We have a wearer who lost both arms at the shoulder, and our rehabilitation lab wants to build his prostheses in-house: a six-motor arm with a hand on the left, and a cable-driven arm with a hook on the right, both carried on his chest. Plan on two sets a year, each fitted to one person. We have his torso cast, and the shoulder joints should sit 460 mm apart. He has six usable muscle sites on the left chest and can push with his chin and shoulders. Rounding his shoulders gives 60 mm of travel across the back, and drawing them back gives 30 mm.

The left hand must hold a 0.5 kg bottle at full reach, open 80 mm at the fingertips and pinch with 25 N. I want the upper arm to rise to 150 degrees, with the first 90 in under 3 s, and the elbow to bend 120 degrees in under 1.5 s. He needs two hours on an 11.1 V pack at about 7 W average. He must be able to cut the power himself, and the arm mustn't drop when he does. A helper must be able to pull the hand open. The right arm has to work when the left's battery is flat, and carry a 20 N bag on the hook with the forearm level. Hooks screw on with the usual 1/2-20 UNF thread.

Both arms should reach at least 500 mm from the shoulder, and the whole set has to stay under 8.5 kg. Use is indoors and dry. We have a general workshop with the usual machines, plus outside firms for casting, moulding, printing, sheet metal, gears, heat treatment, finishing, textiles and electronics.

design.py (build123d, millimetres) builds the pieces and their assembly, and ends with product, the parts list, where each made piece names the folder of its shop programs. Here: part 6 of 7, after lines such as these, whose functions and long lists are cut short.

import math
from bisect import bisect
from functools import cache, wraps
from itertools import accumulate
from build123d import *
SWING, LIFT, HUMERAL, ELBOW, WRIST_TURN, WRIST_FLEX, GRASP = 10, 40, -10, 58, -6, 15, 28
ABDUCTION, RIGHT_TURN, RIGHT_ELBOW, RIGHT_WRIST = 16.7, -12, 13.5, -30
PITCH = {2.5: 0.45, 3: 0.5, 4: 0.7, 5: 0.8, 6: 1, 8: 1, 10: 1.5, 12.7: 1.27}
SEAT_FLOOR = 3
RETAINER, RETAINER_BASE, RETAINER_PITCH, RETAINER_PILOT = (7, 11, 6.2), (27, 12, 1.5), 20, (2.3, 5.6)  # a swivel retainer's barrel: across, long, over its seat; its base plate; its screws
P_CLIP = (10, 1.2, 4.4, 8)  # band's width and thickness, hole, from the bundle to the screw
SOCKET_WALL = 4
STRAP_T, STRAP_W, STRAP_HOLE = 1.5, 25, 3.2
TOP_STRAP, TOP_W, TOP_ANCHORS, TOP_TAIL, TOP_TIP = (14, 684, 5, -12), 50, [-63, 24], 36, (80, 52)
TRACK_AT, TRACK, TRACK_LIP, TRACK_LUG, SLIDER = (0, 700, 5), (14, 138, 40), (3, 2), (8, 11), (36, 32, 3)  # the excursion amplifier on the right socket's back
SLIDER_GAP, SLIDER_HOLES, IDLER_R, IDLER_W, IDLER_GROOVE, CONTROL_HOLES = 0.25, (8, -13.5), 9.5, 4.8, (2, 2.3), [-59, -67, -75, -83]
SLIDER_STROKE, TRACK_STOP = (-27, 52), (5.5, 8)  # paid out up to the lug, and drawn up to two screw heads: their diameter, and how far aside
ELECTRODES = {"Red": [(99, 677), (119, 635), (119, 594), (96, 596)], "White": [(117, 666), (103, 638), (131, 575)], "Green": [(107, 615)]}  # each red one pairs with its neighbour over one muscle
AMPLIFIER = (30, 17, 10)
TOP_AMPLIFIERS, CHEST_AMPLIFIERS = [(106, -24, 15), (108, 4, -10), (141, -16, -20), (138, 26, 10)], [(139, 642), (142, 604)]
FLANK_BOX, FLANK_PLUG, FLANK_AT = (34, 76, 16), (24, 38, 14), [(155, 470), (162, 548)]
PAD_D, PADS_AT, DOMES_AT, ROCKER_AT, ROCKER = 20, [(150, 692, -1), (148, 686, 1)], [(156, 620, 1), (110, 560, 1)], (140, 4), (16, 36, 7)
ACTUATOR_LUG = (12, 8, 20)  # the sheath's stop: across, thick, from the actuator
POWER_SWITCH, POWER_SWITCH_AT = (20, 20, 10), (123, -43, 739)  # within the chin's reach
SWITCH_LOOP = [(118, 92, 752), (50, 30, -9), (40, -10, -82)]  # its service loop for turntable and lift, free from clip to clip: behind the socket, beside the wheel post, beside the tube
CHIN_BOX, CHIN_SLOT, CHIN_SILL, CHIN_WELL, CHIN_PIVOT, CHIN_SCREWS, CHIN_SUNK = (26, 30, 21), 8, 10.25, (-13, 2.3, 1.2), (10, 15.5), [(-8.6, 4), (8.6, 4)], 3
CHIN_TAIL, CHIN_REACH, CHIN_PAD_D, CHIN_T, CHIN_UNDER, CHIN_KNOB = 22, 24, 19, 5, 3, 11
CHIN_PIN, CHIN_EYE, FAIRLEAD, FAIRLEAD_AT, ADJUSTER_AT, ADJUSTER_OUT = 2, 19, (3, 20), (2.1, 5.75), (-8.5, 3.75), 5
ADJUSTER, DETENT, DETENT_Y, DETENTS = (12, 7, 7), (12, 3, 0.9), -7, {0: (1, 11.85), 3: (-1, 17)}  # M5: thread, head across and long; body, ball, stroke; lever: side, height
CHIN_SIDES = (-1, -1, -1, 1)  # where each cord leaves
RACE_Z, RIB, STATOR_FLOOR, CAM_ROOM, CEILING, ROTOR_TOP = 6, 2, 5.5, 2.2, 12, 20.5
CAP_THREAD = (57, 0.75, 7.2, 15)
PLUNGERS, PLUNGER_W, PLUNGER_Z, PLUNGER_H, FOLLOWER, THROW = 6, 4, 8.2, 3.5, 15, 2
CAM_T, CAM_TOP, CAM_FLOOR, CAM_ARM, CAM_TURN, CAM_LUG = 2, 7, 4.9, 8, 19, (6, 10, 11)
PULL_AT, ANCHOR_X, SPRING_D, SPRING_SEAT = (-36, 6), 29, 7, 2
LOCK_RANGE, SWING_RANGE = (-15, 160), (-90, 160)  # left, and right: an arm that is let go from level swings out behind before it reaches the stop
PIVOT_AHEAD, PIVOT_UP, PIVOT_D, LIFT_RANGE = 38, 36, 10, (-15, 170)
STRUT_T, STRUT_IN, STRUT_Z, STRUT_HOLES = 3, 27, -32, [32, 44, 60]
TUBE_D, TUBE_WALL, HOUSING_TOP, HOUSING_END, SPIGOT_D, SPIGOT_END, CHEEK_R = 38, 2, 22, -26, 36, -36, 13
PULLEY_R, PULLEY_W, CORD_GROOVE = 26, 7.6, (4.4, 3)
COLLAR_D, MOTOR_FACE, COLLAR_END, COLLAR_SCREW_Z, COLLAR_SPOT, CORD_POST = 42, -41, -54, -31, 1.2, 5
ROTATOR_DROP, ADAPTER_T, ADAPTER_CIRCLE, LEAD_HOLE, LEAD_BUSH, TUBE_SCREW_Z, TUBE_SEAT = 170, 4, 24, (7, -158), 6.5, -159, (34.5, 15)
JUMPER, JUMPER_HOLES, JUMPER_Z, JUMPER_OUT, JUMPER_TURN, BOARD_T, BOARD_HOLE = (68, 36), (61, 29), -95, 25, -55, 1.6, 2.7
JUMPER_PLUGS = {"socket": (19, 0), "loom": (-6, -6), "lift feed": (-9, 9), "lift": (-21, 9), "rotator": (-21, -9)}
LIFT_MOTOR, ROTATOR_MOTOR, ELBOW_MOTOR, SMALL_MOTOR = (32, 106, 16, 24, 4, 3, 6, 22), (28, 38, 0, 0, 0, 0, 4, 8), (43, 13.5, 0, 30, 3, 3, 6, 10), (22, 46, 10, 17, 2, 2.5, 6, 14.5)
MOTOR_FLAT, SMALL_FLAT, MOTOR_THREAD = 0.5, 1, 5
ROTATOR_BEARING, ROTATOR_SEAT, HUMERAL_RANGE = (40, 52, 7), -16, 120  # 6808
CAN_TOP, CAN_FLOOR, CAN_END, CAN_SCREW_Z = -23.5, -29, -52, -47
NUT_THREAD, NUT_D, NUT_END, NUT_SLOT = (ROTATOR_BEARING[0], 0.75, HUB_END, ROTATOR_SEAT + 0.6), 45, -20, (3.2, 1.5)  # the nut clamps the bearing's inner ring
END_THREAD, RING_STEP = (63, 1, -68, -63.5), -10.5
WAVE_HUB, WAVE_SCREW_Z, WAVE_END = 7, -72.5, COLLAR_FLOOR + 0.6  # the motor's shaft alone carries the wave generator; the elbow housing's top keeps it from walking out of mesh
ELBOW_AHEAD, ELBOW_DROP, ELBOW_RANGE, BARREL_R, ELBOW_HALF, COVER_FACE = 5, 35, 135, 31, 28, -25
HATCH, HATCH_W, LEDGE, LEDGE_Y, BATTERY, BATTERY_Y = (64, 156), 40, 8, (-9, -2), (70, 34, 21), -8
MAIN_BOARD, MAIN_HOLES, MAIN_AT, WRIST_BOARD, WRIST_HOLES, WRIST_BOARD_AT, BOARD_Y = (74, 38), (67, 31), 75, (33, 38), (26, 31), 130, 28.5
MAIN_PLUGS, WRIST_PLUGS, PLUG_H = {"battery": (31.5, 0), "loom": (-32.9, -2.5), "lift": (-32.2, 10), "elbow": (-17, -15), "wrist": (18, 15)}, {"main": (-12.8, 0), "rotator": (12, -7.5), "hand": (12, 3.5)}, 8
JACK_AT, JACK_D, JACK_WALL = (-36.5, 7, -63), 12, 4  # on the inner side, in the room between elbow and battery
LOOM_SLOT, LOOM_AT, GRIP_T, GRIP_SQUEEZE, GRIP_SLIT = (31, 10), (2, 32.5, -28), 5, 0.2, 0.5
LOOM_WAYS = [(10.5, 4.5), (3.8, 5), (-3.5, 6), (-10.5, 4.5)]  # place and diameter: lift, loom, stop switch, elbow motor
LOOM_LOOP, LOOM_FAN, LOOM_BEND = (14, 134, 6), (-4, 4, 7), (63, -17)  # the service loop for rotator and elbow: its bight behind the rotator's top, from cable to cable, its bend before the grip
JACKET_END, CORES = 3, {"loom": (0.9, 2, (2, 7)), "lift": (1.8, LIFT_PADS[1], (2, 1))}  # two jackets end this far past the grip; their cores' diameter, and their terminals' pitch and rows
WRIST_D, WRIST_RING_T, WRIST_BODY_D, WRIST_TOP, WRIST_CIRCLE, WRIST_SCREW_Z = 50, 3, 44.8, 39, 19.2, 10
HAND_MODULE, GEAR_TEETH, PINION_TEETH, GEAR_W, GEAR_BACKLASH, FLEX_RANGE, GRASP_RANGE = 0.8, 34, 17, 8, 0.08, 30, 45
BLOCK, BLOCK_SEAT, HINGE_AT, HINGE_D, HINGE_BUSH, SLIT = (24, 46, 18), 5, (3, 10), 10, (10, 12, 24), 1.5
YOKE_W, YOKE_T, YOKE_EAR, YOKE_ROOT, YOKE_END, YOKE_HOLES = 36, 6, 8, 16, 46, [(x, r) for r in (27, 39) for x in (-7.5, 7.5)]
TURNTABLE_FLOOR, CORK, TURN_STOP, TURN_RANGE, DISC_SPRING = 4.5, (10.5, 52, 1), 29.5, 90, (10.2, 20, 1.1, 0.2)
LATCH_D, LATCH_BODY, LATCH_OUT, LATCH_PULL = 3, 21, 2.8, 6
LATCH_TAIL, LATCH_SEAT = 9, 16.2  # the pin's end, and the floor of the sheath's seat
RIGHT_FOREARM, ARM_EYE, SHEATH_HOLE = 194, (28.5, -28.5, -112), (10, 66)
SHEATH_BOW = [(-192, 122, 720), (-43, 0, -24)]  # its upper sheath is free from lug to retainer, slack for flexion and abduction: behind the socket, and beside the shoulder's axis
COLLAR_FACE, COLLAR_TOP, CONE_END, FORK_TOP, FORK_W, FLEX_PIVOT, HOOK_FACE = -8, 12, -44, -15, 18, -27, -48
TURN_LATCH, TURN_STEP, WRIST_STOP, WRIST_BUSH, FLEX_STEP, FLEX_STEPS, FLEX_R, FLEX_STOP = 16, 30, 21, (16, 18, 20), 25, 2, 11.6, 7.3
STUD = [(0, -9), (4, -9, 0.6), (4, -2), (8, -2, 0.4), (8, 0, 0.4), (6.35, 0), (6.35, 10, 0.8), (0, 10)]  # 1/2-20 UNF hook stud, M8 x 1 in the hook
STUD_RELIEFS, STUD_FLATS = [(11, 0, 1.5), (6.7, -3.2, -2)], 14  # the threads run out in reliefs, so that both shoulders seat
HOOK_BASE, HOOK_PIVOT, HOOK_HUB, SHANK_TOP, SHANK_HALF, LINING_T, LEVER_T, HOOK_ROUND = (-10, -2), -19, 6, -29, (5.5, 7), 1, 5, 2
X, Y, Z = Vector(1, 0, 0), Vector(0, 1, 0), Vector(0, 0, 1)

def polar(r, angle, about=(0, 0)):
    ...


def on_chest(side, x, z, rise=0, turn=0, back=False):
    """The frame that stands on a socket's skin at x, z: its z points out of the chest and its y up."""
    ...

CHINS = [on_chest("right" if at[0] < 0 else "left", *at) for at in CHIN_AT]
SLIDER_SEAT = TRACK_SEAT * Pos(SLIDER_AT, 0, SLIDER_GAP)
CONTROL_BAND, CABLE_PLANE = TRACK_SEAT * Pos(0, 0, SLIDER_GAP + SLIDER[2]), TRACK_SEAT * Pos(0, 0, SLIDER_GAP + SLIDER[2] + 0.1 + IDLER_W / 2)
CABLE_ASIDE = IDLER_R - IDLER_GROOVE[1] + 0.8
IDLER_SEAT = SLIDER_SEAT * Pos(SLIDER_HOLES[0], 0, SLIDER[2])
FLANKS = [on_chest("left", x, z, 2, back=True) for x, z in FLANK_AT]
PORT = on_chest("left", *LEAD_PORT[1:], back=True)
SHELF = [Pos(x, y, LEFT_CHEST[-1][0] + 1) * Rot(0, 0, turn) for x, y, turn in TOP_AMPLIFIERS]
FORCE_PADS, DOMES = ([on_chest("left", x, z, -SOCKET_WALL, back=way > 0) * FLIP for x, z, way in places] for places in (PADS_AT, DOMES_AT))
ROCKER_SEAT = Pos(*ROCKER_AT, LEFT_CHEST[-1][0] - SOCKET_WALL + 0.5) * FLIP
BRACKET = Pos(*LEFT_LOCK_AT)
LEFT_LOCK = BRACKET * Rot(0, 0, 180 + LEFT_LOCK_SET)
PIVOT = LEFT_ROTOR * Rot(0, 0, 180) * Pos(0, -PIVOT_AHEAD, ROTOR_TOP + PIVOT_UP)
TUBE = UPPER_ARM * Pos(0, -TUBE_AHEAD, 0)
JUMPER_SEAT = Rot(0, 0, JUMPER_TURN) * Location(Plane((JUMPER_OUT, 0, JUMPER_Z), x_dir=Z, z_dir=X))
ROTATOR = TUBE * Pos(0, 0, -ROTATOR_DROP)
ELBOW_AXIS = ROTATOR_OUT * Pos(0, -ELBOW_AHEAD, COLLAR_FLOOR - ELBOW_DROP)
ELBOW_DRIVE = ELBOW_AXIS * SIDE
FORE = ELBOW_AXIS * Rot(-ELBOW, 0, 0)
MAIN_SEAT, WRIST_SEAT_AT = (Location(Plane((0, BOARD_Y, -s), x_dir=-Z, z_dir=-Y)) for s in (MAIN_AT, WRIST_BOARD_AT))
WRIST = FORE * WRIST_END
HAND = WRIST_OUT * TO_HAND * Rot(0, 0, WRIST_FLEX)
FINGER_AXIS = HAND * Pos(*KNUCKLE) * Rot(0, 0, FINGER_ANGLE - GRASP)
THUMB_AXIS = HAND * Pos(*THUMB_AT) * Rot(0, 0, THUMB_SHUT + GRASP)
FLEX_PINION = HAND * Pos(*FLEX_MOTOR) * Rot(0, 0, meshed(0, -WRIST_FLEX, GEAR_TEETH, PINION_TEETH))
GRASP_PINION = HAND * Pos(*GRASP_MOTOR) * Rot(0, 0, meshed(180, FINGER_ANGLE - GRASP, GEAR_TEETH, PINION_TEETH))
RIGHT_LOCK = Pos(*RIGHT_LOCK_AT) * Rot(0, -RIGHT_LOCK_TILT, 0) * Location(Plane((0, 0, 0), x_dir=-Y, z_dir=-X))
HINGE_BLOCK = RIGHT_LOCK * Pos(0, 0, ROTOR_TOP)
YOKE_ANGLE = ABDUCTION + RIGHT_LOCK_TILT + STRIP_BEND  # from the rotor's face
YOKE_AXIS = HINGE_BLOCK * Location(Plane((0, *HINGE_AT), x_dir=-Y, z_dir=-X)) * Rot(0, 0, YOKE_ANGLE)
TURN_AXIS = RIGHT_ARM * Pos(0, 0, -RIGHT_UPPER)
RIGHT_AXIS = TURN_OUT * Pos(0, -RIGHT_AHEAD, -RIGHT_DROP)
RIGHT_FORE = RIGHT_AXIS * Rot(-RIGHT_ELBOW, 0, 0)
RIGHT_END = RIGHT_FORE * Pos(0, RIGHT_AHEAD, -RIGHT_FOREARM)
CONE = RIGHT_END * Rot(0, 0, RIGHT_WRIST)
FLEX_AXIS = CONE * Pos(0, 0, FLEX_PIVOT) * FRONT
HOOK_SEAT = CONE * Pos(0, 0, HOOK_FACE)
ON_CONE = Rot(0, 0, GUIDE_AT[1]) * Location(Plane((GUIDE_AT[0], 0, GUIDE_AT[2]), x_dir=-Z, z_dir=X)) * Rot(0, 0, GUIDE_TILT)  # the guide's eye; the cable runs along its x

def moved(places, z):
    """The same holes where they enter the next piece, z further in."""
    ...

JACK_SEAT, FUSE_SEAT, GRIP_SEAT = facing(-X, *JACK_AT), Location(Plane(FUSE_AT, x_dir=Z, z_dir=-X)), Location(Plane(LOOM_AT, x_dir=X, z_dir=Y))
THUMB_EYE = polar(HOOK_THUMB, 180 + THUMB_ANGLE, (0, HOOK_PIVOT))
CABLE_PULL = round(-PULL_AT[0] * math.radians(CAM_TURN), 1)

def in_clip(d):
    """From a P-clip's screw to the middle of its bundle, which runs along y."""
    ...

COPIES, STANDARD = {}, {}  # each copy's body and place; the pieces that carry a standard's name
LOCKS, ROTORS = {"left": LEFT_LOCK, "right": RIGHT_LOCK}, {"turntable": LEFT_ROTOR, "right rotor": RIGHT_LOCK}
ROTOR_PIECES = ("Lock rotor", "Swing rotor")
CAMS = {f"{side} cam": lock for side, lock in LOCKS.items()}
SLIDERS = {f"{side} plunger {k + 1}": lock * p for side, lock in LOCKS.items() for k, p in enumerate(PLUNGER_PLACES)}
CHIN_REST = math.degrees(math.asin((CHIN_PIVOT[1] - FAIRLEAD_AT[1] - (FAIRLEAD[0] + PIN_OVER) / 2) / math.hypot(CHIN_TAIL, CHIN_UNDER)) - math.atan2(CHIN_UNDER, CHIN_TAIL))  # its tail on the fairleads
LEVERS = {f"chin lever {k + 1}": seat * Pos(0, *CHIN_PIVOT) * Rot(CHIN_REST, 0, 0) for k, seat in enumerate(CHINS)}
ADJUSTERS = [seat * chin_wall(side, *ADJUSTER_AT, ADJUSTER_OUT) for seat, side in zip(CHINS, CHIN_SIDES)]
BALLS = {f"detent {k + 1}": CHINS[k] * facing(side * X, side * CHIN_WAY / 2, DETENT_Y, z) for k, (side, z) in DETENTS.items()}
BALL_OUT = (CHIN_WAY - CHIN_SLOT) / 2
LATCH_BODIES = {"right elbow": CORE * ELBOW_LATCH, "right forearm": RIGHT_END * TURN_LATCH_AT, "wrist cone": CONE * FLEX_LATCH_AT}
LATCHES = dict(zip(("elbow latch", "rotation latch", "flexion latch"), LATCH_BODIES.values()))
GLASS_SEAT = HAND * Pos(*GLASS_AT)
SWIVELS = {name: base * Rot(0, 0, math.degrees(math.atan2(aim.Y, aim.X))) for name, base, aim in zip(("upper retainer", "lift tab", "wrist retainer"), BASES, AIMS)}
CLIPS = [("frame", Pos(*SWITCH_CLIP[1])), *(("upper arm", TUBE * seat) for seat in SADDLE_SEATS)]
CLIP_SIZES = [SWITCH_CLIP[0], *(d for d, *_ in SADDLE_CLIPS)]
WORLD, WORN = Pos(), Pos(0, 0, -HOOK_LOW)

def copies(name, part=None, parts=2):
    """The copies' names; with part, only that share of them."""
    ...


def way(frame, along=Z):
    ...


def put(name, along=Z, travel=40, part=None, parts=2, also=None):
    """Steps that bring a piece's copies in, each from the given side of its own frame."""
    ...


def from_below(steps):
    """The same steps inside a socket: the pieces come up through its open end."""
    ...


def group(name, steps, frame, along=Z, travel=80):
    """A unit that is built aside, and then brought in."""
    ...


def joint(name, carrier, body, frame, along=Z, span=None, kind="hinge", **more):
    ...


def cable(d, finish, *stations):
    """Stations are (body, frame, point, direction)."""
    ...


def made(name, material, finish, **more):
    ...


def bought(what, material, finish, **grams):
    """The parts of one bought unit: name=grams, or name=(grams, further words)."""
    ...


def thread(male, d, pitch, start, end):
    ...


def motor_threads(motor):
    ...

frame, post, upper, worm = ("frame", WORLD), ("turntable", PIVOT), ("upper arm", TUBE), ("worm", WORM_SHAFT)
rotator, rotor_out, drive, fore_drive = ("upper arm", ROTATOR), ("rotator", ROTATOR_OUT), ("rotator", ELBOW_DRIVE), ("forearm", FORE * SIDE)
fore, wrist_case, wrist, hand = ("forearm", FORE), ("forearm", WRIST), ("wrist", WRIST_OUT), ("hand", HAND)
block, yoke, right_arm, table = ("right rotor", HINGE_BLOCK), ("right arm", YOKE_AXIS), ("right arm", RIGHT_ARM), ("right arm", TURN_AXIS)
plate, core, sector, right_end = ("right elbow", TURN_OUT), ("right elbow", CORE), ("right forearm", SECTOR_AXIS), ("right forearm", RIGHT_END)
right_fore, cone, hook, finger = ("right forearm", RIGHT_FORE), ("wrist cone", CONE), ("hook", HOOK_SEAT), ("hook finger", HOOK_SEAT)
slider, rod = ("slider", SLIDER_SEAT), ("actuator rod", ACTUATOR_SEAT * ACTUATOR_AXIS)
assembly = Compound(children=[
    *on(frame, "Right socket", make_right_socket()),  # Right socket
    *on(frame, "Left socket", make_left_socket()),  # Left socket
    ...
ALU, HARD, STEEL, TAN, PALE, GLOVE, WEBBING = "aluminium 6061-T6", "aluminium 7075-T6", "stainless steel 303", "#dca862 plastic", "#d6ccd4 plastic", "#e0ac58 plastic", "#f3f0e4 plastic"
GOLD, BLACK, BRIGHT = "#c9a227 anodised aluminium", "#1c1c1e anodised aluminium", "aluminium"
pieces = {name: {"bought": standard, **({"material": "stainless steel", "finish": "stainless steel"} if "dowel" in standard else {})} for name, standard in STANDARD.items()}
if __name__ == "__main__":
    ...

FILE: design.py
    for entry in [
        *(made(n, "PA12", PALE) for n in ("Right socket", "Left socket")),
        *(made(n, "fabric", WEBBING) for n in ("Elastic strap", "Waist strap", "Top strap", "Control strap")),
        made("Mount liner", "foam", PALE), made("Harness pulley", "acetal (POM)", "white plastic"),
        *(made(n, "PA12", TAN) for n in ("Forearm shell", "Battery lid", "Wrist cuff", "Upper shell", "Right forearm")),
        *(made(n, "PA12", GLOVE) for n in ("Hand back", "Hand palm", "Fingers", "Thumb")),
        made("Elbow cap", "PA12", "#b98c4a plastic"), made("Board saddle", "PA12", "black plastic"), made("Ring gear", "acetal (POM)", "#a87a1c plastic"),
        *(made(n, ALU, BRIGHT) for n in ("Mounting ring", "Chin housing", "Chin lever", "Strut", "Motor collar", "Rotator adapter", "Upper ring", "Neck plate", "Motor can", "Elbow cover", "Idle frame",
                                         "Wrist housing", "Motor plate", "Side plate", "Gear bridge", "Hand spacer", "Elbow core", "Elbow cheek", "Axle sleeve", "Elbow sheave", "Yoke")),
        *(made(n, HARD, BRIGHT) for n in ("Output hub", "Drive frame", "Wrist spindle", "Digit lever", "Moving finger")), made("Wheel post", HARD, BLACK),
        *(made(n, ALU, BLACK) for n in ("Lock base", "Worm housing", "Humeral tube", "Wrist ring", "Wrist tongue", "Wrist collar", "Wrist cone")),
        made("Bracket", "aluminium 5052-H32", BLACK), made("Humeral plate", "aluminium 5052-H32", BRIGHT), made("Cord pulley", "acetal (POM)", "black plastic"),
        made("Lock stator", HARD, GOLD, threads=[thread(True, *CAP_THREAD[:3], CAP_THREAD[3] - 0.6)]), made("Lock cap", HARD, GOLD, threads=[thread(False, *CAP_THREAD)]),
        *(made(n, HARD, GOLD) for n in (*ROTOR_PIECES, "Hinge block")),
        made("Lower ring", ALU, BRIGHT, threads=[thread(True, *END_THREAD)]), made("Clamp collar", ALU, "#d8b66a anodised aluminium", threads=[thread(False, *END_THREAD)]),
        made("Rotator plate", ALU, BRIGHT, threads=[thread(True, *NUT_THREAD)]), made("Bearing nut", STEEL, "stainless steel", threads=[thread(False, *NUT_THREAD[:2], NUT_END, ROTATOR_SEAT)]),
        made("Elbow housing", ALU, "#b97c48 paint"), made("Turntable", ALU, "#dca862 paint"), made("Elbow plate", ALU, "#b98c4a paint"),
        *(made(n, STEEL, "stainless steel") for n in ("Plunger guide", "Cam ring", "Pivot pin", "Clamp ring", "Hinge axle", "Elbow axle", "Cable guide")), made("Lock sector", "alloy steel 42CrMo4", "blackened steel"),
        *(made(n, "stainless steel 304", "stainless steel") for n in ("Buckle", "Top buckle", "Clamp bar", "Harness slider", "Saddle strap", "Lock spring", "Assist spring", "Rotation spring", "Flexion spring")),
        *(made(n, "case-hardening steel 16MnCr5", "blackened steel") for n in ("Plunger", "Hand gear", "Hand pinion")),
        *(made(n, "alloy steel 42CrMo4", "bright steel") for n in ("Worm", "Hand shaft")),
        made("Hook stud", STEEL, "stainless steel", threads=[thread(True, 12.7, PITCH[12.7], STUD_RELIEFS[0][2], STUD[-1][1]), thread(True, 8, PITCH[8], STUD[0][1], STUD_RELIEFS[1][1])]),
        made("Fixed finger", HARD, BRIGHT, threads=[thread(False, 8, PITCH[8], HOOK_BASE[1] - 8.5, HOOK_BASE[1])]),
        made("Flexion block", HARD, BRIGHT, threads=[{"male": False, "d": 12.7, "pitch": 1.27, "from": [0, HOOK_FACE - FLEX_PIVOT, 0], "to": [0, HOOK_FACE - FLEX_PIVOT + 12, 0]}]),
        *(made(n, "rubber NBR", "black rubber") for n in ("Hook lining", "Loom grip")), made("Friction washer", "cork", "cork"),
        *(made(n, "FR4", "green plastic") for n in ("Jumper board", "Main board", "Wrist board")),
        bought("snap EMG electrode 14 mm, adhesive", "ABS", "#c81e32 plastic", Red_electrode=3),
        bought("snap EMG electrode 14 mm, adhesive", "ABS", "#efe6d2 plastic", White_electrode=3),
        bought("snap EMG electrode 14 mm, adhesive", "ABS", "#18a05a plastic", Green_electrode=3),
        bought("EMG amplifier 5 V for remote electrodes", "ABS", "black plastic", Amplifier=12),
        bought("miniature EMG amplifier 5 V for remote electrodes", "ABS", "#e6cfa4 plastic", Chest_amplifier=6),
        bought("six-channel EMG heartbeat filter 5 V, 60 Hz high-pass, in its case", "ABS", "#d9c89a plastic", Filter_box=60),
        bought("signal test connector, 15 way, with hood", "ABS", "#b01c30 plastic", Test_connector=20),
        bought("force sensing resistor pad 20 mm", "PET", "black plastic", Force_pad=2),
        bought("EMG contact set, three stainless domes", "stainless steel", "stainless steel", Dome_contact=6),
        bought("dual-action rocker control, two force resistors", "ABS", "black plastic", Rocker=10),
        bought("alternate-action paddle switch, two changeover poles, 12 V 3 A", "ABS", "#e8e4dc plastic", Lock_switch=10),
        bought("lithium battery pack 7.4 V 0.8 Ah in its holder, with protection board, thermistor, fuse and charging socket", "ABS", "black plastic", Lock_battery=60),
        bought("micro linear actuator 7.4 V 0.5 A, 80 N, 12 mm stroke, self-locking screw, with limit switches", "ABS", "black plastic", Lock_actuator=28, Actuator_rod=4),
        *(bought(f"sew-on hook and loop tape {width} mm", "fabric", WEBBING, **{name: 3}) for name, width in (("Waist_fastener", STRAP_W), ("Top_fastener", TOP_W))),
        bought("ribbed push-in cap rivet 3 mm, head 6", "brass", "chrome", Cap_rivet=0.4), bought("self-adhesive lead clip", "PA6", "black plastic", Lead_clip=0.5),
        bought("shoulder screw 5 x 5, M4, low head", "stainless steel", "stainless steel", Pulley_screw=(2.3, {"threads": [thread(True, 4, PITCH[4], -3, 0)]})),
        bought("Bowden cable adjuster M5 x 12", "brass", "chrome", Cable_adjuster=(3, {"threads": [thread(True, 5, PITCH[5], -ADJUSTER[0], 0)]})),
        bought("prosthetic swivel retainer on its base plate, for 4 mm cable housing, bell-mouthed", "stainless steel", "stainless steel", Retainer_base=3.5, Retainer_swivel=3),
        bought("sprung ball plunger M5 x 12, ball 3, stroke 0.9, 10 to 17 N", "stainless steel", "stainless steel", Detent_body=(1.2, {"threads": [thread(True, 5, PITCH[5], 0, DETENT[0])]}), Detent_ball=0.1),
        bought("thin section bearing 44.45 x 53.975 x 4.762, angular contact", "bearing steel", "bright steel", Lock_bearing_outer_ring=13, Lock_bearing_inner_ring=8),
        bought("thin section bearing 40 x 52 x 7, four-point, 3.4 kN", "bearing steel", "bright steel", Rotator_bearing_outer_ring=21, Rotator_bearing_inner_ring=12),
        {f"{name} {ring} ring": {"bought": f"BEARING {number}"} for name, number in (("Elbow bearing", 6805), ("Wrist bearing", 6804)) for ring in ("inner", "outer")},
        bought("angular contact ball bearing 7900, 10 x 22 x 6, 30 degrees", "bearing steel", "bright steel", Top_bearing_outer_ring=6, Top_bearing_inner_ring=3),
        bought("angular contact ball bearing 7000, 10 x 26 x 8, 30 degrees", "bearing steel", "bright steel", Low_bearing_outer_ring=13, Low_bearing_inner_ring=6),
        bought("shim ring DIN 988 16 x 22 x 0.5, lapped to suit", "steel", "bright steel", Bearing_shim=0.7),
        bought("throated worm wheel, module 1.5, 34 teeth, single start, right hand, CuSn12, bored and dowelled to order", "bronze", "bronze", Worm_wheel=205),
        bought("ribbed nylon cable bush, 6.5 long, for a 7 mm hole", "PA6", "black plastic", Lead_bush=0.1), bought("rubber cable sleeve 4.5 x 5.5 x 8", "rubber", "black rubber", Lead_sleeve=0.1),
        bought("aluminium spacer 3.2 x 6 x 17", "aluminium", BRIGHT, Strut_spacer=1), bought("aluminium spacer 3.2 x 6 x 5", "aluminium", BRIGHT, Cord_post=0.3),
        *(bought("large washer ISO 7093 M3", "stainless steel", "stainless steel", **{name: 0.35}) for name in ("Strap_washer", "Slider_washer", "Cord_washer", "Clip_washer")),
        *(bought(f"nylon P-clip {d} mm, 10 wide, black", "PA6", "black plastic", **{name: 0.8}) for name, d in zip(("Switch_cable_clip", "Socket_loom_clip", "Elbow_loom_clip"), CLIP_SIZES)),
        bought("sintered bronze bush 10 x 12 x 8", "bronze", "bronze", Lift_bush=2), bought("bronze bush 10 x 12 x 24", "bronze", "bronze", Hinge_bush=7),
        bought("sintered bronze bush 8 x 10 x 3", "bronze", "bronze", Hand_bush=0.7), bought("sintered bronze bush 10 x 12 x 3", "bronze", "bronze", Pinion_bush=0.8),
        bought("polymer plain bush 12 x 14 x 3", "acetal", "grey plastic", Stub_bush=0.2),
        bought("polymer plain bush 16 x 18 x 3", "acetal", "grey plastic", Sector_bush=0.3), bought("polymer plain bush 16 x 18 x 20", "acetal", "grey plastic", Wrist_bush=1.6),
        bought("planetary gear motor 32 mm, 12 V, 250 rpm, 2 N m at 8 A, with reverse-locking clutch that holds 1 N m", "steel", "bright steel", Lift_motor=(420, motor_threads(LIFT_MOTOR)), Lift_motor_shaft=6),
        bought("planetary gear motor 28 mm, 12 V, 510 rpm, 0.2 N m, with back-lock", "steel", "bright steel", Rotator_motor=120, Rotator_motor_shaft=1.5),
        bought("flat brushless motor 43 mm, 12 V, 2000 rpm, 0.1 N m at a quarter's duty, Hall sensors, with reverse-locking clutch", "steel", "black paint", Elbow_motor=(100, motor_threads(ELBOW_MOTOR)), Elbow_motor_shaft=3.8),
        bought("planetary gear motor 22 mm, 12 V, 13 rpm, 1.5 N m, with back-lock", "steel", "bright steel", Wrist_motor=(78, motor_threads(SMALL_MOTOR)), Wrist_motor_shaft=1.6),
        bought("planetary gear motor 22 mm, 12 V, 20 rpm, 1.1 N m, with back-lock", "steel", "brass", Flexion_motor=(78, motor_threads(SMALL_MOTOR)), Flexion_motor_shaft=1.6),
        bought("two-speed planetary gear motor 22 mm, 12 V, 30 rpm, 4 N m, with back-lock and a slip clutch at 4.8 N m, by which the fingers can be forced open", "steel", "black paint", Grasp_motor=(82, motor_threads(SMALL_MOTOR)), Grasp_motor_shaft=1.6),
        bought("strain wave reducer parts, cup flexspline 46 mm with 100 teeth and bell wave generator", "alloy steel", "bright steel", Rotator_flexspline=24,
               Rotator_wave_generator=(75, {"threads": [{"male": False, "d": 3, "pitch": PITCH[3], "from": [WAVE_HUB, 0, WAVE_SCREW_Z], "to": [ROTATOR_MOTOR[6] / 2 - MOTOR_FLAT, 0, WAVE_SCREW_Z]}]})),
        bought("strain wave reducer, cup component set 14, 100 to 1, 7.8 N m", "alloy steel", "bright steel", Elbow_circular_spline=45, Elbow_flexspline=18,
               Elbow_wave_generator=(27, {"threads": [{"male": False, "d": 3, "pitch": 0.5, "from": [3 * x, 3 * y, 8], "to": [7.3 * x, 7.3 * y, 8]} for x, y in ((0, -1), (1, 0))]})),
        bought("dog point set screw DIN 915 M4 x 8", "stainless steel", "stainless steel", Hand_set_screw=(0.5, {"threads": [thread(True, 4, PITCH[4], -6, 0)]})),
        bought("coaxial hand plug, 4 poles, 2 A", "brass", "brass", Coaxial_plug=2), bought("coaxial hand socket, 4 poles, 2 A", "ABS", "black plastic", Coaxial_socket=1),
        bought("through-bore slip ring 12 x 30, 4 circuits, 2 A", "ABS", "black plastic", Slip_ring_stator=14, Slip_ring_rotor=6),
        bought("lithium polymer battery 11.1 V 1.3 Ah, with protection board, thermistor and plug", "ABS", "blue plastic", Battery=110),
        bought("in-line holder with a 20 A mini blade fuse, 32 V, breaks 1000 A", "PA6", "black plastic", Pack_fuse=5),
        bought("latching mushroom stop switch in its case, push on and push off, 12 V 20 A", "ABS", "black plastic", Power_switch=18),
        bought("DC charging socket 5.5 x 2.5, M12 x 1 with its nut, 12.6 V 5 A", "ABS", "black plastic", Charging_socket=(5, {"threads": [thread(True, JACK_D, 1, -14, 0)]}),
               Socket_nut=(0.8, {"threads": [thread(False, JACK_D, 1, 0, 2)]})),
        bought("shaft circlip DIN 471 20 x 1.2, groove 19 x 1.3", "spring steel", "blackened steel", Spindle_circlip=1.3),
        bought("shaft circlip DIN 471 16 x 1, groove 15.2 x 1.1", "spring steel", "blackened steel", Cone_circlip=0.76),
        bought("disc spring DIN 2093 A 20 x 10.2 x 1.1, free height 1.55", "spring steel", "blackened steel", Disc_spring=2),
        bought("disc spring DIN 2093 A 8 x 4.2 x 0.4, free height 0.6", "spring steel", "blackened steel", Friction_spring=0.1),
        bought("large washer ISO 7093 M4", "stainless steel", "stainless steel", Axle_washer=0.8),
        bought("sprung index plunger M6, hardened pin 3 mm, with a seat for its cable's sheath", "stainless steel", "stainless steel", Latch_body=(2.5, {"threads": [thread(True, 6, 1, 0, LATCH_BODY)]}), Latch_pin=0.7),
        bought("shoulder screw 4 x 8, M3, low head", "stainless steel", "stainless steel", Hook_pivot=(1.6, {"threads": [thread(True, 3, 0.5, -11, -8.05)]})),
        bought("hook tension band, rubber", "rubber", "#c9b27c rubber", Hook_band=0.8), bought("hook tension band, rubber, outer", "rubber", "#c9b27c rubber", Outer_band=0.8),
        bought("stemmed drinking glass", "glass", "clear", Glass=(130, {"prop": True})),
    ]:
        pieces.update(entry)

    bodies = {"frame": []}
    for name, placed in COPIES.items():
        for k, (body, _) in enumerate(placed):
            bodies.setdefault(body, []).append(f"{name}-{k + 1}")

    sill = (CHIN_BOX[1] / 2 - CHIN_PIVOT[0], CHIN_PIVOT[1] - CHIN_SILL)
    LOCK_TURN = CHIN_REST + math.degrees(math.acos(CHIN_UNDER / math.hypot(*sill)) - math.atan2(*sill))  # down to the sill: 11.8 of cord, of which the shoulder lock needs 8.1
    LATCH_TURN = CHIN_REST + math.degrees(math.asin(LATCH_PULL / CHIN_EYE - math.sin(math.radians(CHIN_REST))))  # until the latch is drawn home: 6 of cord, of which it needs 2.8
    YOKE_LEAST = math.degrees(math.asin((BLOCK[2] - HINGE_AT[1]) / math.hypot(YOKE_ROOT, YOKE_T / 2)) + math.atan(YOKE_T / 2 / YOKE_ROOT))
    HOOK_OPEN, HOOK_PULL, BANDS_ON_HOOK = 67.5, 42, ["Hook band-1", "Outer band-1"]
    span = lambda ends, pose: [round(end - pose, 2) for end in ends]
    spans = {"turntable": span(LOCK_RANGE, SWING), "right flexion": span(SWING_RANGE, 0), "abduction": span((YOKE_LEAST, 180 - YOKE_LEAST), YOKE_ANGLE),
             "right turntable": span((-TURN_RANGE, TURN_RANGE), RIGHT_TURN), "right elbow": span((0, ELBOW_RANGE), RIGHT_ELBOW),
             "right wrist rotation": span((-TURN_RANGE, TURN_RANGE), RIGHT_WRIST), "right wrist flexion": [0, FLEX_STEP * FLEX_STEPS],
             "lift": span(LIFT_RANGE, LIFT), "wrist flexion": span((-FLEX_RANGE, FLEX_RANGE), WRIST_FLEX), "grasp": span((-GRASP_RANGE, 0), -GRASP),
             **{name: [0, round(turn, 2)] for name, turn in zip(LEVERS, (*3 * [LATCH_TURN], LOCK_TURN))}}
    pressed = lambda k: {f"chin lever {k}": spans[f"chin lever {k}"][1]}
    detents = {f"chin lever {k + 1}": [ball, f"Chin lever-{k + 1}"] for ball, k in zip(copies("Detent ball"), DETENTS)}
    joints = [
        joint("turntable", "frame", "turntable", LEFT_LOCK * Pos(0, 0, CEILING), Z, spans["turntable"], after=pressed(4), holds_by=["Plunger-1", "Lock pin-36"]),
        joint("lift", "turntable", "upper arm", PIVOT, -X, spans["lift"]),
        joint("worm", "upper arm", "worm", TUBE),
        joint("humeral rotation", "upper arm", "rotator", ROTATOR * Pos(0, 0, ROTATOR_SEAT), Z, span((-HUMERAL_RANGE, HUMERAL_RANGE), HUMERAL)),
        joint("rotator wave", "rotator", "rotator wave", ROTATOR * Pos(0, 0, CAN_FLOOR - ROTATOR_MOTOR[1])),
        joint("elbow", "rotator", "forearm", ELBOW_AXIS, -X, span((0, ELBOW_RANGE), ELBOW)),
        joint("elbow wave", "rotator", "elbow wave", ELBOW_AXIS, -X),
        joint("wrist rotation", "forearm", "wrist", WRIST * Pos(0, 0, WRIST_SCREW_Z)),
        joint("wrist flexion", "wrist", "hand", HAND, Z, spans["wrist flexion"]),
        joint("flexion pinion", "hand", "flexion pinion", FLEX_PINION),
        joint("grasp", "hand", "fingers", FINGER_AXIS, Z, spans["grasp"]),
        joint("grasp pinion", "hand", "grasp pinion", GRASP_PINION),
        joint("thumb", "hand", "thumb", THUMB_AXIS),
        joint("glass", "hand", "glass", GLASS_SEAT, -Z, (0, 150), "slide", loose=True),
        # The chin holds the wrist's two levers down, and the spring of each latch draws its lever back by the cord
        *(joint(name, "frame", name, at, -X, spans[name], holds_by=detents.get(name, "hand")) for name, at in LEVERS.items()),
        *(joint(name, "frame", name, at, -Z, (0, round(DETENT[2] - BALL_OUT, 2)), "slide") for name, at in BALLS.items()),
        joint("harness", "frame", *slider, -X, SLIDER_STROKE, "slide"),
        joint("harness pulley", "slider", "harness pulley", IDLER_SEAT * Pos(0, 0, IDLER_W / 2)),
        *(joint(name, "frame", name, at, Z, (0, CAM_TURN)) for name, at in CAMS.items()),
        *(joint(name, "frame", name, at * Pos(FOLLOWER, 0, PLUNGER_Z + PLUNGER_H / 2), -X, (0, THROW), "slide") for name, at in SLIDERS.items()),
        joint("lock actuator", "frame", *rod, -Z, (0, CABLE_PULL), "slide", holds_by=["Lock actuator-1", "Actuator rod-1"]),
        *(joint(name, carrier, name, at, Z, (0, LATCH_PULL), "slide") for (name, at), carrier in zip(LATCHES.items(), LATCH_BODIES)),
        joint("right flexion", "frame", "right rotor", RIGHT_LOCK * Pos(0, 0, CEILING), Z, spans["right flexion"], after={"lock actuator": CABLE_PULL}, holds_by=["Plunger-7", "Lock pin-37"]),
        joint("abduction", "right rotor", "right arm", YOKE_AXIS, Z, spans["abduction"], holds_by=["Hinge block-1", "Hinge bush-1"]),
        joint("right turntable", "right arm", "right elbow", TURN_AXIS, Z, spans["right turntable"], holds_by=["Friction washer-1", "Turntable-1"]),
        joint("right elbow", "right elbow", "right forearm", RIGHT_AXIS, -X, spans["right elbow"], after=pressed(1), holds_by=["Latch pin-1", "Lock sector-1"]),
        joint("right wrist rotation", "right forearm", "wrist cone", RIGHT_END, Z, spans["right wrist rotation"], after=pressed(2), holds_by=["Latch pin-2", "Wrist cone-1"]),
        joint("right wrist flexion", "wrist cone", "hook", FLEX_AXIS, Z, spans["right wrist flexion"], after=pressed(3), holds_by=["Latch pin-3", "Flexion block-1"]),
        joint("hook", "hook", "hook finger", HOOK_SEAT * Pos(0, 0, HOOK_PIVOT), -X, (0, HOOK_OPEN), holds_by=["Hook band-1", "Moving finger-1"]),
        *(joint(name, carrier, name, at, slack=True) for (name, at), (carrier, _) in zip(SWIVELS.items(), COPIES["Retainer base"])),
    ]

    def lock_steps(k, side):
        half, lock = dict(part=k), LOCKS[side]
        return [*put("Lock base", **half), *put("Cam ring", **half),
                *put("Plunger guide", **half), *put("Lock stator", **half), *put("Stator screw", **half),
                *(step for j in range(k * PLUNGERS, (k + 1) * PLUNGERS) for step in group(f"plunger {j + 1}", [*put("Plunger", Z, 20, j, 2 * PLUNGERS), *put("Follower pin", -Z, 20, j, 2 * PLUNGERS)], lock)),
                *group(f"{side} rotor", [*put(ROTOR_PIECES[k]), *put("Lock pin", -Z, **half),
                                         *(s for j, along in enumerate((-Z, Z)) for s in put("Lock bearing inner ring", along, part=2 * k + j, parts=4, also="Lock bearing outer ring"))], lock),
                *put("Lock cap", **half), {"put": copies("Lock spring", k), "from": way(lock), "travel": 20}]

    def chin_steps(k):
        detent = put("Detent body", Z, 20, list(DETENTS).index(k), also="Detent ball") if k in DETENTS else []
        return [*put("Chin housing", Z, 20, k, 4), *put("Fairlead pin", Z, 30, k, 4), *put("Chin lever", Z, 30, k, 4), *put("Chin pin", Z, 30, k, 4),
                *put("Adjuster nut", Z, 20, k, 4), *put("Cable adjuster", Z, 20, k, 4), *detent]

    def hand_shaft_steps(k):
        return [*put("Hand shaft", Z, 70, k, 3), *put("Cross pin", (Z, -Z, Z)[k], 40, k, 3), *put("Hand gear", -Z, 30, k, 3), *put("Gear washer", Z, 20, k, 3), *put("Gear screw", Z, 20, k, 3)]

    lift_drive = group("lift drive", [*put("Motor collar"), *put("Lift motor", -Z, also="Lift motor shaft"), *put("Lift motor screw"),
                                      *group("worm set", [*put("Worm"), *put("Low bearing inner ring", -Z, also="Low bearing outer ring"), *put("Top bearing inner ring", also="Top bearing outer ring")], TUBE),
                                      *put("Worm set screw"), *put("Bearing shim"), *group("housing", [*put("Worm housing"), *put("Lift bush")], TUBE), *put("Tie screw", travel=70), *put("Collar screw"),
                                      *put("Cord post"), *put("Cord washer"), *put("Cord screw"),
                                      *put("Humeral tube", -Z, 130), {"put": ["Board saddle-1"], "from": way(TUBE * JUMPER_SEAT), "travel": 30}, *put("Jumper board"), *put("Jumper screw")], TUBE, -Y)
    order = [
        {"put": ["Left socket-1"]}, *put("Right socket", -X, 60),
        *(step for name in ("Force pad", "Dome contact", "Rocker") for step in from_below(put(name, travel=30))),
        *(step for name in ("Amplifier", "Power switch", "Filter box", "Test connector", "Lock switch", "Lock battery", "Red electrode", "White electrode", "Green electrode", "Chest amplifier") for step in put(name)),
        *put("Lock actuator", also="Actuator rod"), *put("Elastic strap"), *put("Clamp bar"), *put("Bar screw"),
        *group("slider", [*put("Harness slider"), *put("Harness pulley"), *put("Pulley screw")], SLIDER_SEAT, -X, 105), *put("Track stop screw"), *put("Control strap"), *put("Slider washer"), *put("Slider screw"),
        *put("Buckle"), *put("Top buckle"), *put("Strap washer"), *put("Strap screw"),
        *({"put": [f"{name} strap-1"], "in_place": "threaded"} for name in ("Waist", "Top")),  # from under their screws, through the buckles and back
        *put("Waist fastener", Y), *put("Top fastener", -Y, 60), *put("Lead clip"), *put("Cap rivet"),
        *(step for k in (2, 1, 0, 3) for step in group(f"chin control {k + 1}", chin_steps(k), CHINS[k])),
        *put("Chin screw"),
        *group("left shoulder", [*lock_steps(0, "left"), *put("Bracket", -Z, 70), *put("Bracket screw"), *put("Wheel post"), *put("Post screw"), *put("Worm wheel", Y, 60), *put("Wheel dowel"), *lift_drive,
                                 *put("Pivot pin", Z, 70), *put("Cord pulley"), *put("Strut spacer"), *put("Strut", Z, part=0), *put("Strut", -Z, part=1), *put("Strut screw"), *put("Pivot screw")], BRACKET, X),
        *from_below(put("Mounting ring", -Z, 45, 0) + put("Mounting screw", Z, 45, 0) + put("Mount liner", -Z, 45, 0)),
        *group("humeral rotator", [*put("Ring gear"), *group("ring", [*put("Upper ring"), *put("Rotator bearing inner ring", -Z, also="Rotator bearing outer ring"), *put("Rotator stop pin")], ROTATOR),
                                   *put("Ring gear screw"), *put("Rotator plate"), *put("Bearing nut", -Z, 60), *put("Rotator flexspline", -Z, 60),
                                   *group("rotator motor", [*put("Motor can"), *put("Rotator motor", also="Rotator motor shaft"), *put("Can set screw")], ROTATOR, -Z),
                                   *put("Flexspline screw"), *put("Rotator wave generator", -Z, 60), *put("Wave set screw"), *put("Lower ring", -Z), *put("Lower ring screw"), *put("Rotator adapter"), *put("Adapter screw"),
                                   *put("Lead bush", part=1)], ROTATOR, -Z),
        *put("Tube screw"), *put("Lead bush", part=0),
        *(step for name in ("Switch cable clip", "Socket loom clip", "Elbow loom clip", "Clip washer", "Clip screw") for step in put(name)),
        *group("left elbow", [*put("Elbow housing"), *put("Elbow bearing inner ring", -Z, 60, also="Elbow bearing outer ring"), *put("Output hub"), *put("Elbow flexspline", Z, 60), *put("Clamp ring", -Z, 60),
                              *put("Drive frame"), *put("Output screw"), *put("Elbow circular spline"), *put("Spline screw"),
                              *group("elbow motor", [*put("Elbow cover"), *put("Elbow motor", also="Elbow motor shaft"), *put("Elbow motor screw"), *put("Elbow wave generator", -Z), *put("Hub set screw")], ELBOW_DRIVE, -Z),
                              *put("Elbow cover screw"), *put("Lead sleeve"), *group("idle side", [*put("Idle frame"), *put("Stub bush")], ELBOW_DRIVE, -Z), *put("Clamp collar"),
                              *put("Neck plate"), *put("Neck screw"), *put("Neck dowel")], ROTATOR, -Z),
        *put("Clamp set screw"),
        *group("left forearm", [*put("Forearm shell"), *put("Lid insert"), {"put": ["Main board-1"], "path": [way(FORE, -Y * 2), way(FORE, Z * (MAIN_AT - sum(HATCH) / 2)), way(FORE, -Y * 60)]},
                                *put("Wrist board", Z, 60), *put("Board screw", travel=50), *put("Charging socket"),
                                {"put": ["Socket nut-1"], "path": [way(FORE, X * 22), way(FORE, Z * 100)]}, {"put": ["Pack fuse-1"], "path": [way(FORE, -X * 20), way(FORE, -Y * 60)]},
                                *group("wrist rotator", [*put("Wrist housing"), *put("Wrist motor", -Z, also="Wrist motor shaft"), *put("Wrist motor screw", travel=50),
                                                         *group("spindle", [*put("Wrist spindle"), *put("Coaxial socket", -Z), *(s for k in (0, 1) for s in put("Wrist bearing inner ring", part=k, also="Wrist bearing outer ring")),
                                                                            *put("Spindle circlip"), *put("Slip ring rotor", also="Slip ring stator")], WRIST, -Z),
                                                         *put("Slip ring set screw"), *put("Wrist ring", -Z), *put("Wrist ring screw")], WRIST, -Z, 110),
                                *put("Wrist screw")], FORE, -Z, 110),
        *put("Shell screw"), *put("Loom grip"), *group("battery pack", [*put("Battery lid"), *put("Battery")], FORE, -Y), *put("Lid screw"),
        *group("left hand", [*put("Side plate"), *put("Hand bush", part=1), *put("Hand spacer", -Z), *put("Spacer screw"),
                             *group("hand drives", [*put("Motor plate"), *put("Hand bush", part=0), *put("Hand stop pin"), *put("Flexion motor", -Z, also="Flexion motor shaft"),
                                                    *put("Grasp motor", -Z, also="Grasp motor shaft"), *put("Hand motor screw"), *put("Hand pinion", -Z)], HAND, -Z),
                             *put("Wrist tongue"), *put("Coaxial plug"), *hand_shaft_steps(0), *put("Digit lever", X, part=0), *hand_shaft_steps(1), *put("Digit lever", X, part=1), *hand_shaft_steps(2),
                             *group("bridge", [*put("Gear bridge"), *put("Pinion bush", -Z)], HAND, -Z, 30), *put("Bridge screw"),
                             *put("Wrist cuff"), *put("Hand back", -Y), *put("Hand palm", Vector(*polar(1, 80))), *put("Hand cover screw"), *put("Fingers", X), *put("Thumb", X),
                             *put("Digit screw")], WRIST, -Z),
        *put("Hand set screw"), *put("Glass", -Z, 150),
        # The yoke lies in the nest, which backs its ears while axle and pins are pressed: the lock only hangs on it, and its bearings take none of the force
        *group("right shoulder", [*put("Yoke"), *put("Humeral plate", -Y), *put("Yoke screw"),
                                  *group("right lock", [*lock_steps(1, "right"), *group("hinge", [*put("Hinge block"), *put("Hinge bush")], HINGE_BLOCK), *put("Block screw")], YOKE_AXIS, -X),
                                  *put("Hinge axle", Z, 50), *put("Axle pin", Z, 20), *put("Friction spring", part=0), *put("Friction spring", part=1), *put("Friction screw")], RIGHT_LOCK),
        *from_below(put("Mounting ring", -Z, 70, 1) + put("Mounting screw", Z, 70, 1) + put("Mount liner", -Z, 70, 1)), *put("Upper shell", -Z, 110), *put("Upper shell screw"),
        *group("right elbow", [*put("Elbow core"), *put("Elbow cheek", part=0), *put("Sector bush", part=0), *put("Cheek screw", part=0), *put("Lock sector", -Z),
                               *put("Elbow cheek", -Z, part=1), *put("Sector bush", -Z, part=1), *put("Cheek screw", part=1), *put("Sector stop pin"), *put("Latch body", part=0, parts=3, also="Latch pin"),
                               *put("Elbow plate"), *put("Plate screw"), *put("Turntable stop pin"), *put("Friction washer"), *put("Turntable"), *put("Disc spring"), *put("Turntable nut"),
                               *put("Elbow cap", -Z, 80), *put("Axle sleeve"),
                               *group("right forearm", [*put("Right forearm"), *put("Saddle strap", Y, 80)], RIGHT_FORE, -Z), *put("Elbow axle", Z, 80),
                               *put("Assist spring"), *put("Elbow sheave"), *put("Sheave screw"), *put("Axle washer"), *put("Axle screw")], TURN_AXIS, -Z),
        *group("right wrist", [*put("Wrist cone"), *put("Cable guide"), *put("Rotation stop pin"), *put("Latch body", -Z, 60, 2, 3, also="Latch pin"),
                               *group("flexion unit", [*put("Flexion block"), *put("Flexion spring")], FLEX_AXIS, -Y), *put("Flexion pin", Z, 50), *put("Flexion stop pin"),
                               *group("collar", [*put("Wrist collar"), *put("Wrist bush"), *put("Anchor pin"), *put("Latch body", part=1, parts=3, also="Latch pin")], RIGHT_END),
                               *put("Cone circlip", part=0), *put("Rotation spring"), *put("Cone circlip", part=1)], RIGHT_END, -Z),
        *put("Right wrist screw"), *put("Retainer base", also="Retainer swivel"), *put("Retainer screw"),
        *group("split hook", [*put("Fixed finger"), *put("Hook lining", Z, part=0), *put("Hook stud"),
                              *group("lined finger", [*put("Moving finger"), *put("Hook lining", -Z, part=1)], HOOK_SEAT, -Y), *put("Hook pivot"),
                              *({"put": [band], "in_place": "wound"} for band in BANDS_ON_HOOK)], HOOK_SEAT, -Z),  # the bands are stretched over the fingers
    ]

    ALONG, STRAND, SHEATH, DARK = (0, 0, -1), "#f3f0e4 plastic", "#c9ae78 plastic", "black rubber"
    COLOURS = ["#ece4d0 plastic", DARK, "#d8b878 plastic", "#ece4d0 plastic", "#7a2a22 plastic", DARK]
    LEADS = ["#6a6058 plastic", COLOURS[2], COLOURS[0]]
    air = lambda at, along: ("frame", WORLD, at, along)
    skirting = lambda side, x, z, rise, along, back=False: ("frame", on_chest(side, x, z, rise, back=back), (0, 0, 0), along)
    plug = lambda body, seat, at, into=-1, aside=0: (body, seat, (at[0], at[1] + aside, PLUG_H), (0, 0, into))
    main, small, jumper = ("forearm", FORE * MAIN_SEAT), ("forearm", FORE * WRIST_SEAT_AT), ("upper arm", TUBE * JUMPER_SEAT)

    def bowden(starts, sheathed, end, finish=SHEATH):
        """A braided UHMWPE cord, knotted at its ends, and its sheath between the two seats."""
        return [cable(1, STRAND, *starts, *sheathed, end), cable(4, finish, *sheathed)]

    def over_shoulder(k):
        """From a chin lever's housing, in an arch over the right shoulder and through the upper arm's eye."""
        return [*chin_sheath(k), ("frame", CHINS[k], (-38, -12, 7), (-1, -0.5, 0.5)), air((-178, -112 + 16 * k, 742 + 11 * k), (-1, 0.1, 0.4)), air((-262 - 7 * k, -72 + 8 * k, 726 + 9 * k), (-0.6, 0.2, -1)),
                (*right_arm, (*polar(2.6, 120 * k, ARM_EYE), ARM_EYE[2]), ALONG)]

    def into_forearm(s):
        return [(*plate, (54 + 3 * s, -14, -4), ALONG), ("right forearm", RIGHT_FORE, (29, -4 + 2.1 * s, -SHEATH_HOLE[1] + 1.3 * s), (-1, 0.6, -1))]

    def cores(name, k, bend, along):
        """From a jacket's end in the grip, the single cores fan out and turn back to their terminals on the main board."""
        d, pitch, rows = CORES[name]
        pins = [pin.position for pin in GridLocations(pitch, pitch, *rows)]
        return [cable(d, COLOURS[n % len(COLOURS)], in_grip(k, -JACKET_END), (*fore, Vector(bend) + Vector(pin.Y, 0, -pin.X) / 2, along), plug(*main, tuple(Vector(MAIN_PLUGS[name]) + pin))) for n, pin in enumerate(pins)]

    chin_sheath = lambda k: [("frame", ADJUSTERS[k], (0, 0, z), Z) for z in (2, ADJUSTER[2])]
    lever_eye = lambda k: [(f"chin lever {k + 1}", LEVERS[f"chin lever {k + 1}"], (0, -CHIN_EYE, -CHIN_UNDER), -Z), ("frame", CHINS[k], (0, ADJUSTER_AT[0], FAIRLEAD_AT[1]), -Z),
                           ("frame", CHINS[k], (CHIN_SIDES[k] * FAIRLEAD_AT[0], *ADJUSTER_AT), CHIN_SIDES[k] * X)]
    latch_end = lambda name: (name, LATCHES[name], (0, 0, LATCH_TAIL), -Z)
    sheath_stop = lambda name: [(list(LATCH_BODIES)[list(LATCHES).index(name)], LATCHES[name], (0, 0, z), -Z) for z in (LATCH_BODY + 5, LATCH_SEAT)]
    cam_lug = lambda side: (f"{side} cam", LOCKS[side], (-CAM_LUG[0] / 2, *PULL_AT), -X)

    lock_stop = lambda side: [("frame", LOCKS[side], (ANCHOR_X + CAM_LUG[0] / 2 + out, *PULL_AT), -X) for out in (2, -SPRING_SEAT)]
    in_swivel = lambda name, side, *stations: [(name, SWIVELS[name], (x * RETAINER[1] / 2, 0, RETAINER[2]), side * X) for x in stations]
    round_pulley = [("frame", CABLE_PLANE, (TRACK[1] + TRACK_LUG[0], -CABLE_ASIDE, 0), -X),
                    *(("slider", IDLER_SEAT, (*polar(CABLE_ASIDE, a), 0.1 + IDLER_W / 2), (*polar(1, a - 90), 0)) for a in (270, 225, 180, 135, 90))]
    upper_sheath = [*(("frame", CABLE_PLANE, (TRACK[1] + x, CABLE_ASIDE, 0), X) for x in (SEAT_FLOOR, TRACK_LUG[0])), air(SHEATH_BOW[0], (-1, 0.5, 0.2)), (*right_arm, SHEATH_BOW[1], (0.1, -1.5, -0.6)),
                    *in_swivel("upper retainer", 1, -1, 0)]
    lower_sheath = [*in_swivel("lift tab", -1, 0, -1), (*right_fore, (-25, 43, -66), (1, 0.6, -0.5)), *in_swivel("wrist retainer", 1, -1, 0)]  # its bow is slack for the tab's turning
    electrodes = [on_chest("left", x, z, -SOCKET_WALL) for site in zip(ELECTRODES["Red"], ELECTRODES["White"] + ELECTRODES["Green"]) for x, z in site]
    chest_amplifiers = [on_chest("left", x, z, -SOCKET_WALL, 60) for x, z in CHEST_AMPLIFIERS]
    filter_socket = lambda k: ("frame", FLANKS[0], (-12 + 3 * k, 18, FLANK_BOX[2]), -Z)
    junction = lambda k: [("frame", FLANKS[1], (-12 + 3 * k, 8, FLANK_PLUG[2] + 8), -Y), ("frame", FLANKS[0], (-12 + 3 * k, 26, FLANK_BOX[2] + 14), -Y), filter_socket(k)]
    through_port = lambda k, seat, edge, high: [("frame", seat, (0, edge, high), (0, 1, 1)), *(("frame", PORT, (*polar(2, 72 * k), z), Z) for z in (-SOCKET_WALL - 10, 3))]
    round_flank = lambda k, z: [air((178, -4, z), -Y), skirting("left", 158 + 2 * k, z, 9, (-1, 0.5, 0)), ("frame", chest_amplifiers[k], (0, 0, 4), (0, 1, -0.6))]
    inner_controls = [*((seat, PAD_D / 2 - 0.5, 1) for seat in moved(FORCE_PADS, 0.5)), (ROCKER_SEAT, ROCKER[1] / 2, 3)]
    clipped = lambda k, x=0, z=0, side=1: [(CLIPS[k][0], CLIPS[k][1] * in_clip(CLIP_SIZES[k]), (x, s * side * P_CLIP[0] / 2, z), side * Y) for s in (-1, 1)]
    in_grip = lambda k, z: ("forearm", FORE * GRIP_SEAT, (LOOM_WAYS[k][0], 0, z), -Z)
    into_loom_slot = lambda k, bend, along: [(*fore, (LOOM_AT[0] + LOOM_WAYS[k][0], *bend), along), in_grip(k, GRIP_T + 1), in_grip(k, 0)]
    # Only the clip and the grip hold the service loop: it hangs free behind the arm, and the rotator and the elbow turn inside it
    past_elbow = lambda k: [*clipped(2, *((-2.9, -1.5), (-1, 2.85), (2.2, -1.2))[k], -1), (*rotator, Vector(LOOM_LOOP) + Vector(LOOM_FAN) * k, (-0.1, 1, -0.6)), *into_loom_slot(k, LOOM_BEND, (0, -0.8, -1))]
    SPLICE = (12, 8, -62)  # the stop switch's two cores part here, for the pack's fuse and the main board

    # Rails: 11.1 V, 18 A with every drive at its limit, from the battery through the 20 A fuse beside it and the stop switch under the chin to the main board; the switch cuts every drive, and each then holds by its reverse-locking clutch or back-lock.
    # Each core of the switch's cable has its own screen, joined to ground, so that a crush blows the pack's fuse before it can bridge the switch.
    # The charging socket feeds the pack's protection board. 5 V, 0.1 A, from a regulator on each controller board. 7.4 V, 0.5 A, from the right lock's fused pack through its reversing switch to the actuator.
    # Main board: lift (two legs on a shunt, 8 A), elbow (three legs on a shunt, 4 A, Hall inputs), rotator (bridge, 2.4 A) and grasp (bridge, 1.9 A); six muscle inputs and the rocker's two.
    # Wrist board, fed by the main board through a 3 A fuse: wrist rotation and flexion (bridges, 0.75 A); two force pad inputs. The bridges limit their own current, the controller that of the legs.
    # Three cables cross the elbow: the stop switch's 2 x 1.5 mm2, the lift's 2 x 1 mm2, and a 14-way loom for the rotator and the socket's signals. The slip ring and the coaxial plug carry grasp and flexion.
    # Four amplifiers read a pair of electrodes each and two the dome contacts, whose third dome is the body reference of all six; they reach the loom through the filter box.
    # No joint has an encoder: the wrist turns without end, and each other joint ends on a metal stop, at its current limit.
    cables = [
        *bowden(lever_eye(0), [*over_shoulder(0), (*plate, (60, 6, 0), (0.1, 0.7, -1)), (*plate, (36, 62, 2), (-1, 0.3, 0.4)), *sheath_stop("elbow latch")], latch_end("elbow latch")),
        *bowden(lever_eye(1), [*over_shoulder(1), *into_forearm(1), *sheath_stop("rotation latch")], latch_end("rotation latch")),
        *bowden(lever_eye(2), [*over_shoulder(2), *into_forearm(-1), (*right_end, (0, 0, 40), ALONG), *sheath_stop("flexion latch")], latch_end("flexion latch")),
        *bowden(lever_eye(3), [*chin_sheath(3), air((150, -62, 752), (0.6, 1, 0.2)), air((166, 50, 756), (0.4, 1, -0.3)), air((172, 62, 724), (0.2, -0.3, -1)), *lock_stop("left")], cam_lug("left"), DARK),
        *bowden([(*rod, (0, 0, 14), Z)],
                [*(("frame", rod[1], (0, 0, ACTUATOR_LUG[2] + z), Z) for z in (SEAT_FLOOR, ACTUATOR_LUG[1])), air((-202, 58, 566), (-0.4, -1, 0)), air((-225, -44, 620), (-0.3, -1, 0.7)), *lock_stop("right")],
                cam_lug("right"), DARK),
        # The wearer rounds his shoulders: the sockets hinge on the front straps and part at the back against both elastic straps, the control strap draws the slider, and its pulley doubles the travel.
        # 21 of it open the hook, 25 bend the freed elbow, 26 turn the freed wrist and 6 straighten it; when he draws them back, the sockets close and the wrist's springs take the cable up.
        cable(1.6, "stainless steel", *round_pulley, *upper_sheath, *in_swivel("upper retainer", 1, 1), *in_swivel("lift tab", -1, 1), *lower_sheath, *in_swivel("wrist retainer", 1, 1),
              (*right_end, (*polar(28.5, 147), 29), (-0.25, -0.45, -1)), ("wrist cone", CONE * ON_CONE, (0, 0, 0), X), ("hook finger", HOOK_SEAT, (-LEVER_T / 2, *THUMB_EYE), (0.5, -0.3, -1))),
        cable(4, SHEATH, *upper_sheath), cable(4, SHEATH, *lower_sheath),
        *(cable(4, DARK, (*upper, (s * (COLLAR_D / 2 + 2), 0, COLLAR_SCREW_Z + 3), Z),  # elastic balance cords, looped round the cord posts and the last strut spacers
                *(("turntable", PIVOT, (s * (TUBE_D / 2 + 4), *polar(PULLEY_R - 1, a)), (0, *polar(1, a - 90))) for a in (115, 78, 41)),
                (*post, (s * (TUBE_D / 2 + 4), STRUT_HOLES[2] + 3.5, STRUT_Z + 3.5), (0, 0.65, -0.76))) for s in (1, -1)),
        *(cable(1.2, LEADS[k % 3], ("frame", SHELF[k // 2], (-6 + 12 * (k % 2), 0, AMPLIFIER[2]), (-0.3, -1, 0.5)), air((101 + 2 * k + 28 * (k // 4), -58, 745 + k % 3), (-0.3, -1, -0.5)),
                skirting("left", 106 + 1.3 * k, 700, 6 + 1.5 * (k % 2), -Y), ("frame", seat, (0, 0, 4), (0, -1, -0.2))) for k, seat in enumerate(electrodes)),
        *(cable(2.4, DARK, ("frame", seat, (10, 4, AMPLIFIER[2]), (0, 1, 0.3)), air((150 + 3 * k, 62, 746), (0.2, 1, -0.4)), skirting("left", 154 + 3 * k, 670, 8, -Y, True), *junction(k)) for k, seat in enumerate(SHELF)),
        *(cable(2, COLOURS[2], (*filter_socket(4 + k)[:3], Z), air((192, 30, 520 + 6 * k), (0, -0.6, 1)), *round_flank(k, 590 - 6 * k)) for k in (0, 1)),
        *(cable(1.6, COLOURS[k], *through_port(k, *control), *junction(6 + k)) for k, control in enumerate(inner_controls)),
        *(cable(1.6, COLOURS[3 + k], *through_port(3 + k, seat, PAD_D / 2 - 0.5, 1), air((174, 58, 600), (0.4, -1, 0)), *round_flank(k, 602 - 6 * k)) for k, seat in enumerate(moved(DOMES, 0.5))),
        cable(5, DARK, ("frame", FLANKS[1], (0, -FLANK_PLUG[1] / 2, 7), -Y), ("frame", FLANKS[0], (0, FLANK_BOX[1] / 2, 8), -Y)),
        *(cable(2.4, colour, ("frame", FLANKS[0], (-10 + 4 * k, 30, FLANK_BOX[2]), (0, 1, 1)), air((180 + 1.3 * k, 62 + 2.4 * k, 620), Z), (*post, (26 + 3 * k, 84, -28), (0.8, -0.3, 1)),  # the socket's loom, slack for the shoulder
                *clipped(1, *polar(2.35, 30 + 60 * (k // 2) if k % 2 else -30 - 60 * (k // 2))), (*upper, (22 + 10 * (k % 2), -40, -46 - 10 * k), (-1, -0.2, -0.5)),
                plug(*jumper, JUMPER_PLUGS["socket"], aside=5 - 2 * k)) for k, colour in enumerate(COLOURS)),
        cable(LOOM_WAYS[1][1], DARK, plug(*jumper, JUMPER_PLUGS["loom"], 1), (*upper, (46, -31, -92), (1.6, 1, 0.3)), *past_elbow(1), in_grip(1, -JACKET_END)),
        cable(LOOM_WAYS[0][1], DARK, plug(*jumper, JUMPER_PLUGS["lift feed"], 1), (*upper, (44, -17, -104), (0, 1, -0.1)), *past_elbow(0), in_grip(0, -JACKET_END)),
        *cores("loom", 1, (4, 15, -36), (-0.4, 0, -1)), *cores("lift", 0, (11, 14, -35), ALONG),
        cable(LOOM_WAYS[2][1], DARK, ("frame", Pos(*POWER_SWITCH_AT), (0, POWER_SWITCH[1] / 2, 6), (0, 1, 1)), air((123, -12, 756), Y), *clipped(0), air(SWITCH_LOOP[0], (1, 2.2, -0.4)),
              (*post, SWITCH_LOOP[1], (0.1, -1, -0.1)), (*upper, SWITCH_LOOP[2], (-0.3, 0.6, -1)), *past_elbow(2), (*fore, (0, 7, -39), (0.4, -0.9, -1.2)), (*fore, SPLICE, (1, 0.6, -1))),
        cable(2.4, COLOURS[4], plug(*jumper, JUMPER_PLUGS["lift"], 1), (*jumper, (-38, 6, 8), (-0.6, -0.2, -1)), (*jumper, (LEAD_HOLE[1] - JUMPER_Z, 1.3, -8), -Z), (*upper, (0, 0, MOTOR_FACE - LIFT_MOTOR[1]), Z)),
